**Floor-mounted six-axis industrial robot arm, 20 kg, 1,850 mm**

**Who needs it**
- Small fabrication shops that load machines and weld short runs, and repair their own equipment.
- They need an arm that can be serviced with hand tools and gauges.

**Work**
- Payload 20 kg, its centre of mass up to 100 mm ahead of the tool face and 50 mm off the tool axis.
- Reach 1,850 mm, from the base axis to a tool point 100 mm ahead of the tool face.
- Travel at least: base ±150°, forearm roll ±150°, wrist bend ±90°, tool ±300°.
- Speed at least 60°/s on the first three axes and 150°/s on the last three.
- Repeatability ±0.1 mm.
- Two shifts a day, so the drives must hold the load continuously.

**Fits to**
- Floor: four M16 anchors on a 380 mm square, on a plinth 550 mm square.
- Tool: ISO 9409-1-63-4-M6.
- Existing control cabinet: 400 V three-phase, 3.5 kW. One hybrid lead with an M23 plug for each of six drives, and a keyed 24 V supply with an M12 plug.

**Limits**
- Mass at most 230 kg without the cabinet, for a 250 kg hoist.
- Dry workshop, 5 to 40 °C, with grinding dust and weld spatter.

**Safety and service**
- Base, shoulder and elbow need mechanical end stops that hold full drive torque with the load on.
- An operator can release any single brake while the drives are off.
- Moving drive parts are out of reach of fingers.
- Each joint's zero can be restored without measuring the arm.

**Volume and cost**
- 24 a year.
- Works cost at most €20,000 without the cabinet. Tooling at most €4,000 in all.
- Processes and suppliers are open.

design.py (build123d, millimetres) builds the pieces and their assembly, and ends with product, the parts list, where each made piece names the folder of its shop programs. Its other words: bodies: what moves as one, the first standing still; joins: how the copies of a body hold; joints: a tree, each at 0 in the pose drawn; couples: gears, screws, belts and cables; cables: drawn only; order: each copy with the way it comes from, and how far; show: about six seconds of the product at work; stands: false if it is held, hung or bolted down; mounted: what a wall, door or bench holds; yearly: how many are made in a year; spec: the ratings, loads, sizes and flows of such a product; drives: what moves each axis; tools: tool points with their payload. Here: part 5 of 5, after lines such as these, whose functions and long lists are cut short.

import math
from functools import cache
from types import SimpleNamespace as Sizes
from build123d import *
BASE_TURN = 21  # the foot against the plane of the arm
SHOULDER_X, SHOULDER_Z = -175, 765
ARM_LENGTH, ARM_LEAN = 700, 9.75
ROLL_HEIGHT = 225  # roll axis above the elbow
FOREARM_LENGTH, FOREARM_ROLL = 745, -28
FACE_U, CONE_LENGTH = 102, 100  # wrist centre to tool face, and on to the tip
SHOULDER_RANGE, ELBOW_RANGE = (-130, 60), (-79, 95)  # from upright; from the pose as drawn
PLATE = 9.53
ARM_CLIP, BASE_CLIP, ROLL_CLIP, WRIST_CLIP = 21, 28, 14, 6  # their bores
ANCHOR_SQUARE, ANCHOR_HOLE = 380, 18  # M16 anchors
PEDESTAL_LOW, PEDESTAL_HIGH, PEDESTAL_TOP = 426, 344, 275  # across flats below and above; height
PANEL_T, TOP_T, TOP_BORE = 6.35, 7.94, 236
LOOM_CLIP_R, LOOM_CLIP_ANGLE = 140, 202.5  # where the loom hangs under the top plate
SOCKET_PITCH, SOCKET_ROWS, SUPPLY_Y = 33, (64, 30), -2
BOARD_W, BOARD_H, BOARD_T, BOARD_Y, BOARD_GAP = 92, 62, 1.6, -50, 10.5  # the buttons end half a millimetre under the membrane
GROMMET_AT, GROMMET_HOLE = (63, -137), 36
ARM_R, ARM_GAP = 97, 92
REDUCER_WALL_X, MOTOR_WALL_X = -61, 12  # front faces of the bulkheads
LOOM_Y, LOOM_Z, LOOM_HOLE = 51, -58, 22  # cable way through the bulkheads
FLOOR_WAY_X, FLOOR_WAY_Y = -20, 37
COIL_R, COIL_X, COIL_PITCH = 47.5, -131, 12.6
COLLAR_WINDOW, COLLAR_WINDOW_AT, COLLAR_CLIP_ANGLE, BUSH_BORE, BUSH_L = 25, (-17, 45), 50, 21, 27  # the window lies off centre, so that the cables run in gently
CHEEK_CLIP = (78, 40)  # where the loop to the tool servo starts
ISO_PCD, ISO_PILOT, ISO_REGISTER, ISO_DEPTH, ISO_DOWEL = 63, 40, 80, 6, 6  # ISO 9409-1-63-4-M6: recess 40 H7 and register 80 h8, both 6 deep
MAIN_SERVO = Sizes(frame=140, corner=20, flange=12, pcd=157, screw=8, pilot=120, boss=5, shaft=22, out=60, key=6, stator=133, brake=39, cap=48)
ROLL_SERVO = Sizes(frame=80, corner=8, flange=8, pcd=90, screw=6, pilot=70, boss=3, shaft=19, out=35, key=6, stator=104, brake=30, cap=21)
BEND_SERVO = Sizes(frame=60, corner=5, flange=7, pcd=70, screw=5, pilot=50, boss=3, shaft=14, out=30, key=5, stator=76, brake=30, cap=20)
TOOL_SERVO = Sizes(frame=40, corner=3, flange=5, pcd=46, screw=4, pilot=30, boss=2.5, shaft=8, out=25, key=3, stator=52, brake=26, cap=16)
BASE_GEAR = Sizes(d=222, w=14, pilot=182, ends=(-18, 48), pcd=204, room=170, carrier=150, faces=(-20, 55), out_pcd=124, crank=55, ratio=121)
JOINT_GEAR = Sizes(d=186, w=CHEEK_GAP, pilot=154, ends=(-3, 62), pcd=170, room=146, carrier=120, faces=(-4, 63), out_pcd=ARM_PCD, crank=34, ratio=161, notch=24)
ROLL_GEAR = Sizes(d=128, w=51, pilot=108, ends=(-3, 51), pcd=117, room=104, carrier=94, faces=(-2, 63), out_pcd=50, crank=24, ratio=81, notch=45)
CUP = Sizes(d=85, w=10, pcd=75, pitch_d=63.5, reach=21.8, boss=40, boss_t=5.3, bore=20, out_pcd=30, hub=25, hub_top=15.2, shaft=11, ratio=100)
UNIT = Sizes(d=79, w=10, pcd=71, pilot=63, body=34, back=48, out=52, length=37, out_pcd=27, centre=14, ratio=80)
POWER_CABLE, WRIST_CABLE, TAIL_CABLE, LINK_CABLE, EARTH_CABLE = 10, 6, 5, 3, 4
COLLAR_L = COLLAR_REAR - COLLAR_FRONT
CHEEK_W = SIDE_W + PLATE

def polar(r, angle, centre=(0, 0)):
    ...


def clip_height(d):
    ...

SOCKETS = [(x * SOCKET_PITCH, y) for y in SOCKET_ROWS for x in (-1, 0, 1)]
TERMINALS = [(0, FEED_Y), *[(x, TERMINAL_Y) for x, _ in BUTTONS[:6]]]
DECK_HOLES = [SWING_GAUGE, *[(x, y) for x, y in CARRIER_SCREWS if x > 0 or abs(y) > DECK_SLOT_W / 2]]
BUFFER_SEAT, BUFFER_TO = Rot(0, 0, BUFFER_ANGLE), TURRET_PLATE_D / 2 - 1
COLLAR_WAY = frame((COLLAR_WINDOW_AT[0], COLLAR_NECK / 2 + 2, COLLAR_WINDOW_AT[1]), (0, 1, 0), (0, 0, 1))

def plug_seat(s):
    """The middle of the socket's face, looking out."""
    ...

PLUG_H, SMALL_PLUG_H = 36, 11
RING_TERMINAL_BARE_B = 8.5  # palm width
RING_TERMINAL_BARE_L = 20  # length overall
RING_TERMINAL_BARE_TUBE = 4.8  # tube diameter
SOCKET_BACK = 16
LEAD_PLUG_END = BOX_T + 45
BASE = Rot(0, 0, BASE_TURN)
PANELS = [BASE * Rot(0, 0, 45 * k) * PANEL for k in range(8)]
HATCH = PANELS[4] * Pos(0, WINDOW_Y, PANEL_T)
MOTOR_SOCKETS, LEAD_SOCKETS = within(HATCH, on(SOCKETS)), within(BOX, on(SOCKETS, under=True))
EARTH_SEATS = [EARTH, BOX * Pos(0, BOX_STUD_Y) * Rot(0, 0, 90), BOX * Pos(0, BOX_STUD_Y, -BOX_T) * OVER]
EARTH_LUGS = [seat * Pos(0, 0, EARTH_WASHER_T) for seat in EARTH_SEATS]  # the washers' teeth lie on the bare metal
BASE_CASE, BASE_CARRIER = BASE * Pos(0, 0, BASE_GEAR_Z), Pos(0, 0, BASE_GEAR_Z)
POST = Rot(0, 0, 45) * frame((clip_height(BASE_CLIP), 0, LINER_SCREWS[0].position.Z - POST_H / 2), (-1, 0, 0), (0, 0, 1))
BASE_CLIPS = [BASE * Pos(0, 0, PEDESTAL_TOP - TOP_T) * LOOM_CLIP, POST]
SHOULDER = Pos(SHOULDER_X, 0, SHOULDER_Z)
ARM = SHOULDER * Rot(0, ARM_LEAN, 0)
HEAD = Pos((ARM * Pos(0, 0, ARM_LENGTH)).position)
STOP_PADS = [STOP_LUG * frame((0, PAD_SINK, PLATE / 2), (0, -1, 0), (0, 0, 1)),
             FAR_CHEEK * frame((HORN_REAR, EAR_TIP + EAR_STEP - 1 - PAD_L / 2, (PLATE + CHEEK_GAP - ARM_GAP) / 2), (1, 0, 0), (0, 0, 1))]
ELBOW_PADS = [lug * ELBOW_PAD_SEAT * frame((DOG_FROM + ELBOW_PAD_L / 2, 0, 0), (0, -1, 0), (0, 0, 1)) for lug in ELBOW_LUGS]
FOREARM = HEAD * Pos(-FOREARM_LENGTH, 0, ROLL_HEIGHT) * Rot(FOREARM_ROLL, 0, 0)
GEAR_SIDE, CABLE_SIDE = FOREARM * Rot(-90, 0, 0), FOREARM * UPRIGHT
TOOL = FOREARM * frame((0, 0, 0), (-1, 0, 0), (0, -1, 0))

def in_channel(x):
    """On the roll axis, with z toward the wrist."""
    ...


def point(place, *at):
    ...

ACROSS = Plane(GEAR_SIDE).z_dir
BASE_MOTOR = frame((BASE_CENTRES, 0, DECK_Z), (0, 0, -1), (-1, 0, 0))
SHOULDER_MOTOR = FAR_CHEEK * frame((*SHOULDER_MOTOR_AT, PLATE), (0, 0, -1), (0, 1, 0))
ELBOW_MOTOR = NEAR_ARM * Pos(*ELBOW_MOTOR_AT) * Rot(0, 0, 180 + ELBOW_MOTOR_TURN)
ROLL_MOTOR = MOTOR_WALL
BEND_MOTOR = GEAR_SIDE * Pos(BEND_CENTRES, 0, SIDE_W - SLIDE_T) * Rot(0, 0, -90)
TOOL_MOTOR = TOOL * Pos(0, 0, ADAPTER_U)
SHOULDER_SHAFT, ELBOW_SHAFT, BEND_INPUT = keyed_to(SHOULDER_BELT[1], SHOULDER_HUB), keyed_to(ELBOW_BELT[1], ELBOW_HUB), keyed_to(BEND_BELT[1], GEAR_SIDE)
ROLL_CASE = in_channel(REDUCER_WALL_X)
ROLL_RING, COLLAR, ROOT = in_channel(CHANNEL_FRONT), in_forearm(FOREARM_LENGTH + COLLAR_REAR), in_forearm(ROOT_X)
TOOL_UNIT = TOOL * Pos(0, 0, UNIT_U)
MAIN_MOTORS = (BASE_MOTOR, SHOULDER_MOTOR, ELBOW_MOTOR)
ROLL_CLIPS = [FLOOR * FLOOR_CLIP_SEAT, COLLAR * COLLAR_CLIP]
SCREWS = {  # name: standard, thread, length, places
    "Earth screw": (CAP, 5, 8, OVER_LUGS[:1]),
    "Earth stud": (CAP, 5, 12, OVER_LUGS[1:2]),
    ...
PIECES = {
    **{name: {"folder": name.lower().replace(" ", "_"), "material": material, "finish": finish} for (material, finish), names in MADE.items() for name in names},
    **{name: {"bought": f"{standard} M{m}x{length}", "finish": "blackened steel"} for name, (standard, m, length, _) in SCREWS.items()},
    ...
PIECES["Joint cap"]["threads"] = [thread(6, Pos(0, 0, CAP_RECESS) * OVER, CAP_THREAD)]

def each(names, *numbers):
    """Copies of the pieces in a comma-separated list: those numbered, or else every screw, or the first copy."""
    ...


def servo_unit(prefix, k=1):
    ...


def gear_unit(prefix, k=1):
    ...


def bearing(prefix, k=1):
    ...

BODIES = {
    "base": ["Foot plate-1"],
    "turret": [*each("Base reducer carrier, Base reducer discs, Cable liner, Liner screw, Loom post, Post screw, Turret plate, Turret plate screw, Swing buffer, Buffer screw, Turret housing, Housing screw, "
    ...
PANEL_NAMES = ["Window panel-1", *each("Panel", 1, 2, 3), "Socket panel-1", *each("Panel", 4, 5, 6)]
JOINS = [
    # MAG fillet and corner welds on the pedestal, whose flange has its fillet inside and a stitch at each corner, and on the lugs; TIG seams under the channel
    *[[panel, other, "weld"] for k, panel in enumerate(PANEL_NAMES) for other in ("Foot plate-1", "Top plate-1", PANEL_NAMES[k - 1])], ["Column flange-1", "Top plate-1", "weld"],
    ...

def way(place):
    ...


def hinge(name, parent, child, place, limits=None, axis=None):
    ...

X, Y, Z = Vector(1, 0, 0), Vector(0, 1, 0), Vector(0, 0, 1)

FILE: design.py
JOINTS = [
    hinge("swing", "base", "turret", BASE_CARRIER, [BASE_TURN - 170, BASE_TURN + 170]),
    hinge("shoulder", "turret", "upper arm", SHOULDER, [end - ARM_LEAN for end in SHOULDER_RANGE], Y),
    hinge("elbow", "upper arm", "elbow head", HEAD, list(ELBOW_RANGE), Y),  # the fold ends before the forearm meets the shoulder, at any roll
    hinge("roll", "elbow head", "forearm", ROLL_CASE, [-170 - FOREARM_ROLL, 170 - FOREARM_ROLL], X),
    hinge("bend", "forearm", "wrist", GEAR_SIDE, [-110, 110]),
    hinge("twist", "wrist", "tool flange", TOOL_UNIT, [-360, 360]),
    hinge("base input", "turret", "base input", BASE_CARRIER), hinge("base rotor", "turret", "base rotor", BASE_MOTOR, axis=Z),
    hinge("shoulder input", "turret", "shoulder input", SHOULDER, axis=Y), hinge("shoulder rotor", "turret", "shoulder rotor", SHOULDER_MOTOR, axis=Y),
    hinge("elbow input", "upper arm", "elbow input", HEAD, axis=Y), hinge("elbow rotor", "upper arm", "elbow rotor", ELBOW_MOTOR, axis=Y),
    hinge("elbow discs", "elbow input", "elbow discs", HEAD, axis=Y),  # they orbit on the crank while the carrier's posts keep them from turning; the orbit is left out
    hinge("roll rotor", "elbow head", "roll rotor", ROLL_MOTOR, axis=X),
    hinge("bend input", "forearm", "bend input", GEAR_SIDE), hinge("bend rotor", "forearm", "bend rotor", BEND_MOTOR),
    hinge("tool rotor", "wrist", "tool rotor", TOOL_MOTOR),
]
COUPLES = [
    *[{"follows": follower, "drive": joint, "ratio": ratio, "between": between, "unit": True} for follower, joint, ratio, between in (
        ("base input", "swing", -BASE_GEAR.ratio - 1, ["Base reducer crank-1", "Base reducer discs-1"]),  # one turn more where the motor rides on the carrier
        ("shoulder input", "shoulder", -JOINT_GEAR.ratio, ["Joint reducer crank-1", "Joint reducer discs-1"]),
        ("elbow input", "elbow", JOINT_GEAR.ratio + 1, ["Joint reducer discs-2", "Joint reducer case-2"]),
        ("elbow discs", "elbow input", -1, ["Joint reducer discs-2", "Joint reducer crank-2"]),
        ("roll rotor", "roll", -ROLL_GEAR.ratio, ["Roll reducer crank-1", "Roll reducer discs-1"]),
        ("bend input", "bend", -CUP.ratio, ["Wave generator-1", "Flexspline-1"]),
        ("tool rotor", "twist", -UNIT.ratio, ["Tool reducer input-1", "Tool reducer output-1"]))],
    *[{"follows": f"{axis} rotor", "drive": f"{axis} input", "between": pulleys, "belt": belt} for axis, pulleys, belts in (
        ("base", ["Base motor pulley-1", "Base pulley-1"], ["Base belt-1"]), ("shoulder", each("Joint motor pulley, Shoulder pulley"), each("Shoulder belt", 1, 2)),
        ("elbow", ["Joint motor pulley-2", "Elbow pulley-1"], each("Elbow belt", 1, 2)), ("bend", ["Bend motor pulley-1", "Bend pulley-1"], ["Bend belt-1"])) for belt in belts],
]
# Each rating is the lesser of the reducer's and of what the motor gives through it, at 97% for belts, 80% for cycloidal and 70% for strain wave gears, rounded down;
# the joint reducers are rated at a mean speed of 10 rpm; the controller limits the peaks, and takes 0.3 s to full speed
DRIVES = [{"joint": joint, "by": [f"{motor} servo stator-{k}", f"{motor} servo rotor-{k}"], "rated": rated, "peak": peak, "speed": speed, "brake": True} for joint, motor, k, rated, peak, speed in (
    ("swing", "Main", 1, 490, 900, 90), ("shoulder", "Main", 2, 880, 1750, 75), ("elbow", "Main", 3, 880, 1400, 90),
    ("roll", "Roll", 1, 130, 260, 180), ("bend", "Bend", 1, 67, 157, 180), ("twist", "Tool", 1, 17, 42, 300))]


# ---- Cables
def leg(body, place, *points):
    return [(body, point(place, *p)) for p in points]


def beside(trunk, offset, twist=0):
    """The corners of one cable of a bundle, which starts offset from the bundle's middle; the bundle twists so many degrees on each straight."""
    offset, out = Vector(offset), []
    for k, (body, p) in enumerate(trunk):
        runs = [(b[1] - a[1]).normalized() for a, b in zip(trunk[max(k - 1, 0):k + 1], trunk[max(k - 1, 0) + 1:k + 2])]
        mitre = offset - runs[0] * (offset.dot(runs[0] + runs[-1]) / runs[0].dot(runs[0] + runs[-1]))
        out.append((body, p + mitre))
        offset = (mitre - runs[-1] * mitre.dot(runs[-1])).rotate(Axis((0, 0, 0), runs[-1]), twist)
    return out


def cable(d, corners, finish="black rubber"):
    """Straights between the corners, with bends of 3.3 diameters' radius, or wider where they are slight; each straight has room for both of its bends."""
    points = [p for _, p in corners]
    runs = [b - a for a, b in zip(points, points[1:])]
    needs = [0, *[3.3 * d * math.tan(math.radians(a.get_angle(b)) / 2) + 0.1 for a, b in zip(runs, runs[1:])], 0]
    through = [(corners[0][0], points[0], runs[0])]
    for k in range(1, len(runs)):
        reach = min(max(needs[k], 30), *[0.99 * runs[run].length * needs[k] / (needs[k] + needs[other]) for run, other in ((k - 1, k - 1), (k, k + 1))])
        through += [(corners[k][0], points[k] - runs[k - 1].normalized() * reach, runs[k - 1]), (corners[k][0], points[k] + runs[k].normalized() * reach, runs[k])]
    through.append((corners[-1][0], points[-1], runs[-1]))
    return {"d": d, "finish": finish, "through": [[body, list(p), list(run.normalized())] for body, p, run in through]}


# Between the clip on the turret's post and the one under the top plate, the loom hangs in a rising spiral of two turns and 1.3 m, which takes the swing by winding and unwinding
SPIRAL_STEPS, SPIRAL_END_R, SPIRAL_RISE = 14, 66, 50
SPIRAL_Z = PEDESTAL_TOP - TOP_T - clip_height(BASE_CLIP)
SPIRAL = [(*polar(LOOM_CLIP_R + 4 + (SPIRAL_END_R - LOOM_CLIP_R - 4) * k / SPIRAL_STEPS, LOOM_CLIP_ANGLE - 14 - 45 * k), SPIRAL_Z + SPIRAL_RISE * max(2 * k / SPIRAL_STEPS - 1, 0)) for k in range(SPIRAL_STEPS + 1)]
BASE_TRUNK = [*leg("turret", Pos(), (0, 0, 470), (0, 0, 400)),
              *leg("base", BASE, (0, 0, 362), (*polar(44, LOOM_CLIP_ANGLE - 70 - 45 * SPIRAL_STEPS), 322), *SPIRAL[::-1], (*polar(LOOM_CLIP_R + 4, LOOM_CLIP_ANGLE + 14), SPIRAL_Z), (-56, -136, 215), (20, -105, 175))]
BASE_STRANDS = [beside(BASE_TRUNK, (*offset, 0))[::-1] for offset in ((1, -8.3), (7.5, 0), (1, 8.3), (-8.2, -4.8), (-4, 0), (-8.2, 4.8))]
LEAD_RUNS = (25, 65, 110, 50, 60, 90)  # straight out of each plug


def riser(k, x, y, level, front):
    """From plug k round the spiral, up the cable liner, and forward under the shoulder motor."""
    return [*leg("base", LEAD_SOCKETS[k], (0, 0, LEAD_PLUG_END), (0, 0, LEAD_PLUG_END + LEAD_RUNS[k])), *BASE_STRANDS[k], *leg("turret", Pos(), (x, y, 500), (x, y, level), (*front, level))]


# The leads to the wrist take the roll in two and a half loose turns round the collar, between a clip on the channel's floor and one on the collar
COIL_STEPS, COIL_END = 19, COLLAR_CLIP_ANGLE - FOREARM_ROLL - 22.5
COIL_CORNER = COIL_R / math.cos(math.pi / 8)
COIL_TRUNK = [*leg("elbow head", HEAD, *[(x, LOOM_Y, ROLL_HEIGHT + LOOM_Z) for x in (REDUCER_WALL_X + 15, REDUCER_WALL_X - 14)]),
              *leg("elbow head", ROLL_CLIPS[0], *[(0, y, clip_height(ROLL_CLIP)) for y in (17, -19)]),
              *[(("elbow head", "forearm")[k > COIL_STEPS / 2], point(in_channel(COIL_X - COIL_PITCH * k / 8), *polar(COIL_CORNER, COIL_END - 45 * (COIL_STEPS - k)), 0)) for k in range(COIL_STEPS)],
              *leg("forearm", ROLL_CLIPS[1], *[(0, y, clip_height(ROLL_CLIP)) for y in (18, -18)]),
              *leg("forearm", COLLAR, *[(COLLAR_WINDOW_AT[0], y, COLLAR_WINDOW_AT[1]) for y in (COIL_R, -8)], (-10, -4, COLLAR_L + 30))]
COILS = [beside(COIL_TRUNK, (0, side * 3.1, 0), 1.9) for side in (-1, 1)]
# The tool servo's lead takes the bend in a turn and a half inside the cable trunnion, between a clip on the cheek and a tie on the servo
LOOP_R, LOOP_LOW = 37.5, TOOL_SERVO.frame / 2 + WRIST_CABLE / 2 + 0.15
LOOP = [*leg("forearm", CABLE_SIDE, *[(x, CHEEK_CLIP[1], CHEEK_W + clip_height(WRIST_CLIP)) for x in (104, 66)], (50, 38, 77)),
        *[(("forearm", "wrist")[k > 3], point(CABLE_SIDE, *polar(LOOP_R, 112.5 + 45 * k), 76 - 5 * k)) for k in range(8)],
        *leg("wrist", CABLE_SIDE, (-32, 39, 31), (-32, 0, LOOP_LOW), (1, 0, LOOP_LOW))]

LOOM_OUT, GROMMET_X, GROMMET_Z = ARM_GAP / 2 + PLATE + clip_height(ARM_CLIP), SHOULDER_X + GROMMET_AT[0], SHOULDER_Z + GROMMET_AT[1]
TRUNK = [*leg("turret", Pos(), (GROMMET_X, -6, GROMMET_Z), (GROMMET_X, 126, GROMMET_Z)),
         *leg("upper arm", ARM, (0, 126, 0), (26, 126, 40), (58, LOOM_OUT, 82), (102, LOOM_OUT, 197), (109, LOOM_OUT, 290), (112, LOOM_OUT, 358), (144, LOOM_OUT, 448), (127, LOOM_OUT, 553),
              (88, LOOM_OUT, 627), (62, 94, 660), (0, 94, ARM_LENGTH)),
         *leg("elbow head", HEAD, (-10, 94, 80), (FLOOR_WAY_X, FLOOR_WAY_Y - 2, 124), (FLOOR_WAY_X, FLOOR_WAY_Y + 4, ROLL_HEIGHT + LOOM_Z))]
STRANDS = [beside(TRUNK, offset) for offset in ((0, 0, -4), (6.2, 0, 2.6), (-6.2, 0, 2.6), (0, 0, 4.6))]
PLUG_TIPS = [motor * plug_seat(MAIN_SERVO) * Pos(0, 0, PLUG_H) for motor in MAIN_MOTORS]
ROLL_PLUG = ROLL_MOTOR * plug_seat(ROLL_SERVO) * Pos(0, 0, SMALL_PLUG_H / 2)
BEND_PLUG, TOOL_PLUG = BEND_MOTOR * plug_seat(BEND_SERVO) * Pos(0, 0, SMALL_PLUG_H), TOOL_MOTOR * plug_seat(TOOL_SERVO) * Pos(0, TOOL_SERVO.brake / 2, 4)
LUG_MOUTH = (RING_TERMINAL_BARE_L - RING_TERMINAL_BARE_B / 2, 0, RING_TERMINAL_BARE_TUBE / 2)
# Rails, all from the controller's cabinet, whose two-channel stop circuit takes the torque off the six drives and opens both leads of each brake:
#   drives 1 to 3, 400 V, 4.5 A, 13.5 A peak: sockets 1 to 3, hybrid cables 4 x 0.75 + 2 x 0.34 + 2 x 0.14 mm2, to the base, shoulder and elbow servos
#   drives 4 to 6, 400 V (230 V for 6), 2.2, 1.3 and 0.9 A, three times that peak: sockets 4 to 6, hybrid cables 4 x 0.34 + 2 x 0.14 + 2 x 0.14 mm2, to the roll, bend and tool servos
#   brakes, 24 V, 0.9 A each on the large servos and 0.35 A on the small: each drive's two-pole brake output, on the second pair of its hybrid cable
#   encoders, 9 V, 0.15 A each: each drive's feedback input, supply and data on the third pair
#   brake release, 24 V, 5 A, fused, live only with the cabinet's key turned: the supply socket feeds the brake board, whose six relays close onto the brake pins of the motor sockets
#   earth: a core of each hybrid cable to its servo's frame, and so to that link; the earth pins of all sockets are looped to the terminal box's stud, and that by a 4 mm2 lead
#   to the pedestal's earth screw; the bonding screw outside takes the plant's own earth lead
# Inside the terminal box each motor socket is wired to the lead socket behind it; the slack of these tails is left out
# Along the upper arm the loom wears a spiral wrap that fills its clips, which is not drawn
CABLES = [
    cable(POWER_CABLE, [*riser(0, 2, -10.5, 553, (-86, -10.5)), *leg("turret", Pos(), (-86, -11, 709), (20, 0, 709)), *leg("turret", PLUG_TIPS[0], (0, -5, 0))]),
    cable(POWER_CABLE, [*riser(1, 4, 0, 553, (-86, 0)), *leg("turret", Pos(), (-86, 0, 721), (82, -24, 723), (82, -123, 731)), *leg("turret", PLUG_TIPS[1], (18, 0, -25))]),
    cable(POWER_CABLE, [*riser(2, 2, 10.5, 553, (-86, 10.5)), *STRANDS[0][:7], *leg("upper arm", PLUG_TIPS[2], (0, 0, 40), (0, 0, 0))]),
    cable(WRIST_CABLE, [*riser(3, -8, -7, 543, (-98, -13)), *STRANDS[1], *leg("elbow head", HEAD, *[(x, LOOM_Y, ROLL_HEIGHT + LOOM_Z) for x in (MOTOR_WALL_X, ROLL_PLUG.position.X - HEAD.position.X)]),
                        *leg("elbow head", ROLL_PLUG, (LOOM_Y + 3, 0, 0), (13, 0, 0))]),
    cable(WRIST_CABLE, [*riser(4, -9, 0, 543, (-104, -6)), *STRANDS[2], *COILS[0], *leg("forearm", FOREARM, (330, 0, -6), (238, -22, 0), (206, -40, 0)), *leg("forearm", BEND_PLUG, (0, 0, 0))]),
    cable(WRIST_CABLE, [*riser(5, -8, 7, 543, (-101, 0)), *STRANDS[3], *COILS[1], *leg("forearm", FOREARM, (330, -10, 30), (236, -24, 37), (200, -76, 38)), *LOOP, *leg("wrist", TOOL_PLUG, (0, 0, 0))]),
    *[cable(TAIL_CABLE, [*leg("base", outer, (0, 0, -SOCKET_BACK)), *leg("base", inner, (0, 0, -SOCKET_BACK))], "grey rubber") for outer, inner in zip(MOTOR_SOCKETS, LEAD_SOCKETS)],
    *[cable(LINK_CABLE, leg("base", HATCH, (x, y, -SOCKET_BACK), (x, y, -depth), (u, BOARD_Y + v, -depth), (u, BOARD_Y + v, -BOARD_GAP - BOARD_T)), "grey rubber")
      for (x, y), (u, v), depth in zip([(0, SUPPLY_Y), *[(x + 7.5, y) for x, y in SOCKETS]], TERMINALS, (27, 39, 35, 39, 31, 27, 31))],
    cable(EARTH_CABLE, [*leg("base", EARTH_LUGS[1], LUG_MOUTH, (30, 0, LUG_MOUTH[2])), *leg("base", HATCH, (-5, SOCKET_ROWS[1] - 10, -40), (-3, SOCKET_ROWS[1] - 5, -SOCKET_BACK))], "green plastic"),
    cable(EARTH_CABLE, [*leg("base", EARTH_LUGS[2], LUG_MOUTH, (66, 0, LUG_MOUTH[2])), *leg("base", EARTH_LUGS[0], (58, 0, LUG_MOUTH[2] + 6), LUG_MOUTH)], "green plastic"),
]


# ---- Order of assembly
def put(names, toward, travel=80):
    return {"put": each(names) if isinstance(names, str) else names, "from": list(toward), "travel": travel}


def first(names):
    return {"put": each(names) if isinstance(names, str) else names}


def built(name, steps, toward, travel):
    return [{"group": name, "steps": steps}, put([f"@{name}"], toward, travel)]


def drive_in(name, *numbers, out=10):
    """One step for each direction that these screws go in from."""
    length, places, ways = SCREWS[name][2], SCREWS[name][3], {}
    for k in numbers or range(1, len(places) + 1):
        ways.setdefault(tuple(round(v, 6) for v in way(places[k - 1])), []).append(f"{name}-{k}")
    return [put(names, toward, length + out) for toward, names in ways.items()]


def from_below(name, drop):
    """Screws under an overhang of the turret: each is brought in from the side."""
    return [{"put": [copy], "path": [[0, 0, -drop], [place.position.X, place.position.Y, 0]]} for copy, place in zip(each(name), SCREWS[name][3])]


def laid_on(name):
    return {"put": [name], "in_place": "wound"}


def key_way(place):
    return Plane(place).x_dir


def input_side(k, shaft, out):
    """The bearing is pressed in by its outer ring, and the shaft with the inner ring backed through the hub's lip."""
    return built(f"input shaft {k}", [first([f"Input hub-{k}"]), put(bearing("Input", k), -out), put([f"Input shaft-{k}"], -out), put([f"Crank key-{k}"], key_way(shaft), 10)], out, 90)


def belt_side(k, axis, shaft, out):
    return [put([f"Pulley key-{k}"], key_way(shaft), 8), put([f"{axis} pulley-1", f"Joint motor pulley-{k}"], out, 70), *drive_in("Set screw", 2 * k + 1, 2 * k + 2, out=30),
            *[laid_on(belt) for belt in each(f"{axis} belt", 1, 2)], *drive_in("Push screw", k)]


def clip_on(name, place, screw, k):
    return [put([name], way(place), 30), *drive_in(screw, k)]


def pad_on(k, name="Stop pad", places=STOP_PADS):
    return put([f"{name}-{k}"], way(places[k - 1]), 10)


def lug_on(k):
    return [put([f"Earth washer-{k}"], way(EARTH_SEATS[k - 1]), 20), put([f"Earth lug-{k}"], way(EARTH_SEATS[k - 1]), 20)]


OUTWARD = way(HATCH)
# Each belt is tensioned by a screw that slides its motor. The leads are finished with both plugs, and are drawn in from their servos, slim plug first;
# the base belt rings them: to change it, they are unplugged from the terminal box, unclipped, and drawn up out of the liner
ORDER = [
    first("Foot plate"), *[put([name], way(place)) for name, place in zip(PANEL_NAMES, PANELS)], put("Top plate", Z), put("Column flange", Z),
    *lug_on(1), *drive_in("Earth screw"), put(["Earth washer-4"], OUTWARD, 20), *drive_in("Bonding screw"), *clip_on("Base clip-1", BASE_CLIPS[0], "Long clip screw", 1),
    *built("socket plate", [
        first("Socket plate"), put("Button membrane", OUTWARD), put([*each("Motor socket", *range(1, 7)), "Supply socket-1"], OUTWARD, 30), put(each("Coding pin", *range(1, 7)), OUTWARD, 30),
        put([*each("Motor socket nut", *range(1, 7)), "Supply socket nut-1"], -OUTWARD, 30), put(each("Standoff, Box standoff", 1, 2, 3, 4), -OUTWARD), *drive_in("Standoff screw"), *drive_in("Box screw", 1, 2, 3, 4),
        put("Brake board", -OUTWARD), *drive_in("Board screw"),
        *built("terminal box", [first("Terminal box"), put(each("Power lead socket, Wrist lead socket", 1, 2, 3), -OUTWARD, 30), put(each("Lead socket nut", *range(1, 7)), OUTWARD),
                                *lug_on(2), *drive_in("Earth stud"), *lug_on(3), put("Earth nut", -OUTWARD, 20)], -OUTWARD, 80), *drive_in("Box screw", 5, 6, 7, 8)], OUTWARD, 110),
    *drive_in("Socket plate screw"), put(each("Power lead plug, Wrist lead plug", 1, 2, 3), -OUTWARD, 30),
    put("Lower ring", Z), *drive_in("Lower ring screw"), put("Upper ring", Z), *drive_in("Upper ring screw"),
    *built("base reducer", [first(gear_unit("Base")), put("Cable liner", -Z, 140), *drive_in("Liner screw"), put("Loom post", -Z), *drive_in("Post screw"), *clip_on("Base clip-2", POST, "Clip screw", 5)], Z, 120),
    *drive_in("Base reducer screw"), put("Stop pin", Z), put("Base pulley", Z), *drive_in("Set screw", 1),
    *built("turret", [
        first("Turret plate"), put(each("Housing dowel", 1, 2), Z), put("Swing buffer", key_way(BUFFER_SEAT), 60), *drive_in("Buffer screw"),
        *built("turret housing", [first("Turret housing"), *built("front brace", [first("Front brace"), put(["Brace dowel-1"], -Z)], Z, 80),
                                  *built("back brace", [first("Back brace"), put(["Brace dowel-2"], -Z), put(each("Brace dowel", 3, 4), Y)], Z, 80), *drive_in("Front brace foot screw"), *drive_in("Back brace foot screw")], Z, 80),
        *drive_in("Housing screw"), *drive_in("Deck screw")], Z, 100),
    put("Turret plate screw", Z, 90), put(each("Deck plug", *range(1, len(DECK_HOLES) + 1)), Z, 20), laid_on("Base belt-1"), put(each("Brace shim", 1, 2, 3), Y, 20),
    *built("far cheek", [first("Far cheek"), put("Push lug", -Y), put("Grommet", Y, 20), put(gear_unit("Joint", 1), -Y), *drive_in("Shoulder case screw", *range(1, 13))], Y, 120),
    *drive_in("Front brace screw", 1), *drive_in("Back brace screw", 1, 2, 3),
    put(each("Brace shim", 4, 5, 6), -Y, 20), put("Near cheek", -Y), *drive_in("Front brace screw", 2, 3, 4), *drive_in("Back brace screw", 4, 5, 6), *drive_in("Shoulder case screw", *range(13, 25)),
    put(servo_unit("Main", 2), -Y, 160), *drive_in("Servo screw", 5, 6, 7, 8), put(each("Servo nut", 1, 2, 3, 4), Y, 20),
    *built("base servo", [first(servo_unit("Main", 1)), put("Base motor pulley", -Z), *drive_in("Set screw", 2)], Z, 100), put("Nut plate", X, 160), *drive_in("Servo screw", 1, 2, 3, 4),
    put("Shelf guard", X, 200), *from_below("Shelf guard screw", 55), put("Shelf end", X), *drive_in("Shelf end screw"), *drive_in("Pull screw"),
    put(["Arm shim-1"], Y), *input_side(1, SHOULDER_SHAFT, Y), put(["Arm shim-2"], Y),
    *built("far arm plate", [first("Far arm plate"), put("Stop lug", Y), pad_on(1), put(each("Arm dowel, Elbow dowel", 1, 2), -Y)], Y, 100),
    *drive_in("Shoulder arm screw", *range(1, 9)), *built("stop horn", [first("Stop horn"), put(each("Short dowel", 1, 2), -Y), pad_on(2)], Y, 60), *drive_in("Horn screw"),
    put("Guard floor", Y), *drive_in("Guard floor screw"), *belt_side(1, "Shoulder", SHOULDER_SHAFT, Y), put(["Arm shim-3"], -Y), put(gear_unit("Joint", 2), -Y), *drive_in("Elbow output screw"),
    *built("elbow head", [
        first("Channel floor"), put(["Channel side-1"], -Y), put(["Channel side-2"], Y), put(["Grommet-2"], -Z, 20), *clip_on("Roll clip-1", ROLL_CLIPS[0], "Long clip screw", 2),
        *built("bracket", [first("Elbow bracket"), put(each("Bracket dowel", 1, 2), Z)], -Z, 40), *drive_in("Bracket screw"),
        *built("roll reducer", [first("Reducer wall"), put(each("Cross dowel", 3, 4), -Z), put(["Wall grommet-1"], X, 20), put(gear_unit("Roll"), -X), *drive_in("Roll case screw"), put("Coupling", X),
                                *drive_in("Set screw", 10), put("Coupling guard", X), *drive_in("Coupling guard screw")], Z, 150),
        *built("motor wall", [first("Motor wall"), put(each("Cross dowel", 5, 6), -Z), put(["Wall grommet-2"], X, 20)], Z, 150), *drive_in("Cross plate screw", *range(4, 10)),
        put(servo_unit("Roll"), X, 220), *drive_in("Roll servo screw"), *drive_in("Set screw", 9),
        *built("roll collar", [first("Roll collar"), put("Window bush", way(COLLAR * COLLAR_WAY), 40), put("Bearing ring", X), put(bearing("Roll"), X), put("Front plate", X), *drive_in("Bearing ring screw"),
                               *clip_on("Roll clip-2", ROLL_CLIPS[1], "Long clip screw", 3)], -X, 130),
        *drive_in("Collar screw"), put(each("Cross dowel", 1, 2), -Z, 30), *drive_in("Cross plate screw", 1, 2, 3)], -Y, 150),
    *drive_in("Elbow case screw"), *built("stop dog", [first("Stop dog"), put(each("Dog dowel", 1, 2), -Y)], -Y, 80), *drive_in("Dog screw"),
    put(each("Arm shim", 4, 5), -Y), put(each("Joint spacer", 1, 2), -Y), put(each("Arm shim", 6, 7), -Y), *input_side(2, ELBOW_SHAFT, -Y), put(["Arm shim-8"], -Y),
    *built("near arm plate", [first("Near arm plate"), put([*each("Elbow stop lug", 1, 2), "Push lug-2"], Y), *[pad_on(k, "Elbow stop pad", ELBOW_PADS) for k in (1, 2)]], -Y, 200),
    *drive_in("Shoulder arm screw", *range(9, 17)), *drive_in("Elbow input screw"),
    put(servo_unit("Main", 3), Y, 200), *drive_in("Servo screw", 9, 10, 11, 12), put(each("Servo nut", 5, 6, 7, 8), -Y, 20), *belt_side(2, "Elbow", ELBOW_SHAFT, -Y),
    *drive_in("Shoulder cap stud"), put(["Joint cap-1"], -Y), *drive_in("Elbow cap stud"), put(["Joint cap-2"], Y),
    put("Forearm root", -X), *drive_in("Root screw"),
    *built("forearm", [
        first("Forearm tube"), put("Rear rib", X, 220), put("Front rib", -X, 40), put(each("Cheek dowel", 1, 2), ACROSS, 30), put(each("Cheek dowel", 3, 4), -ACROSS, 30),
        put("Gear cheek", ACROSS), put("Cable cheek", -ACROSS), *drive_in("Wrist cheek screw"), *clip_on("Wrist clip-1", CABLE_SIDE, "Long clip screw", 4),
        *built("bend servo", [first("Motor slide"), put(servo_unit("Bend"), -ACROSS), *drive_in("Bend servo screw"), put("Bend motor pulley", ACROSS), *drive_in("Set screw", 8)], -ACROSS, 170),
        *drive_in("Slide screw"), put("Jack block", ACROSS), *drive_in("Jack block screw"), *drive_in("Jack screw")], -X, 60), *drive_in("Tube screw"),
    *built("wrist body", [first("Wrist body"), put(bearing("Wrist", 1), ACROSS), put(bearing("Wrist", 2), -ACROSS)], -X, 160),
    put("Gear trunnion", ACROSS), put("Trunnion shim", -ACROSS), put("Cable trunnion", -ACROSS), *drive_in("Trunnion screw"), put("Friction shim", ACROSS), put("Circular spline", ACROSS), put("Flexspline", ACROSS),
    put("Cup clamp", ACROSS, 60), *drive_in("Cup screw"), put("Pilot shim", ACROSS, 60),
    *built("bend shaft", [first("Bend shaft"), put("Wave key", key_way(BEND_INPUT), 8), put("Wave generator", ACROSS), put("Shim", ACROSS), put(bearing("Lid"), ACROSS),
                          put(bearing("Pilot"), -ACROSS)], ACROSS, 60),
    *built("input lid", [first("Input lid"), put("Lid seal", -ACROSS), put("Lid O-ring", -ACROSS, 20)], ACROSS, 40), put(each("Sealing ring", *range(1, 13)), ACROSS, 20), *drive_in("Input lid screw"),
    put("Bend pulley key", key_way(BEND_INPUT), 6), put("Bend pulley", ACROSS), *drive_in("Set screw", 7), laid_on("Bend belt-1"),
    # Both cups are half filled with grease; the adapter's faces take flange sealant, which is not drawn
    *built("tool drive", [first("Motor adapter"), put(servo_unit("Tool"), X), *drive_in("Tool servo screw"), {"put": ["Cable tie-1"], "in_place": "tied"}, put("Tool reducer input", -X), *drive_in("Set screw", 11),
                          put("Tool reducer case, Tool reducer output", -X), put("Nose ring", -X), *drive_in("Tool reducer screw")], -X, 160), *drive_in("Nose screw"),
    put("Tool flange", -X), *drive_in("Flange screw"), *drive_in("Cone stud"), put("Teach cone", -X, 40),
    put(each("Cable clip", 1, 2, 3, 4), Y), *drive_in("Clip screw", 1, 2, 3, 4), put("Shoulder guard", Y), *drive_in("Shoulder guard screw"), put("Elbow guard", -Y), *drive_in("Elbow guard screw"),
    *[put([f"{name}-{k}"], ACROSS * side) for name in ("Side cover", "Root cheek") for k, side in ((1, 1), (2, -1))], *drive_in("Cover screw"), *drive_in("Root cheek screw"),
]

product = {
    "name": "Six-axis industrial robot arm, 20 kg, 1850 mm",
    "yearly": 24,
    "pieces": PIECES, "bodies": BODIES, "joins": JOINS, "joints": JOINTS, "couples": COUPLES, "drives": DRIVES, "cables": CABLES, "order": ORDER,
    "tools": [{"on": "Tool flange-1", "at": list(point(TOOL, 0, 0, FACE_U)), "payload_kg": 20}],
    "stands": False, "mounted": ["Foot plate-1"],
    "show": [
        {"move": {"swing": -40, "shoulder": -35, "elbow": 10, "roll": -FOREARM_ROLL, "bend": -65}, "seconds": 1.4},
        {"move": {"shoulder": -55, "elbow": 22, "bend": -57, "twist": 180}, "seconds": 1},
        {"move": {"swing": 55, "shoulder": -25, "elbow": -5, "roll": -50, "bend": 55, "twist": -200}, "seconds": 1.8},
        {"move": {"swing": 70, "shoulder": -50, "elbow": 15, "roll": 60, "bend": -50}, "seconds": 1.2},
        {"move": {"swing": 0, "shoulder": 0, "elbow": 0, "roll": 0, "bend": 0, "twist": 0}, "seconds": 1.4},
    ],
    "spec": {"grams": 190000, "volts": 400, "watts": 3500, "mates": [["Tool flange-1", f"PCD {ISO_PCD}"], ["Foot plate-1", f"holes {ANCHOR_SQUARE}"]]},
}
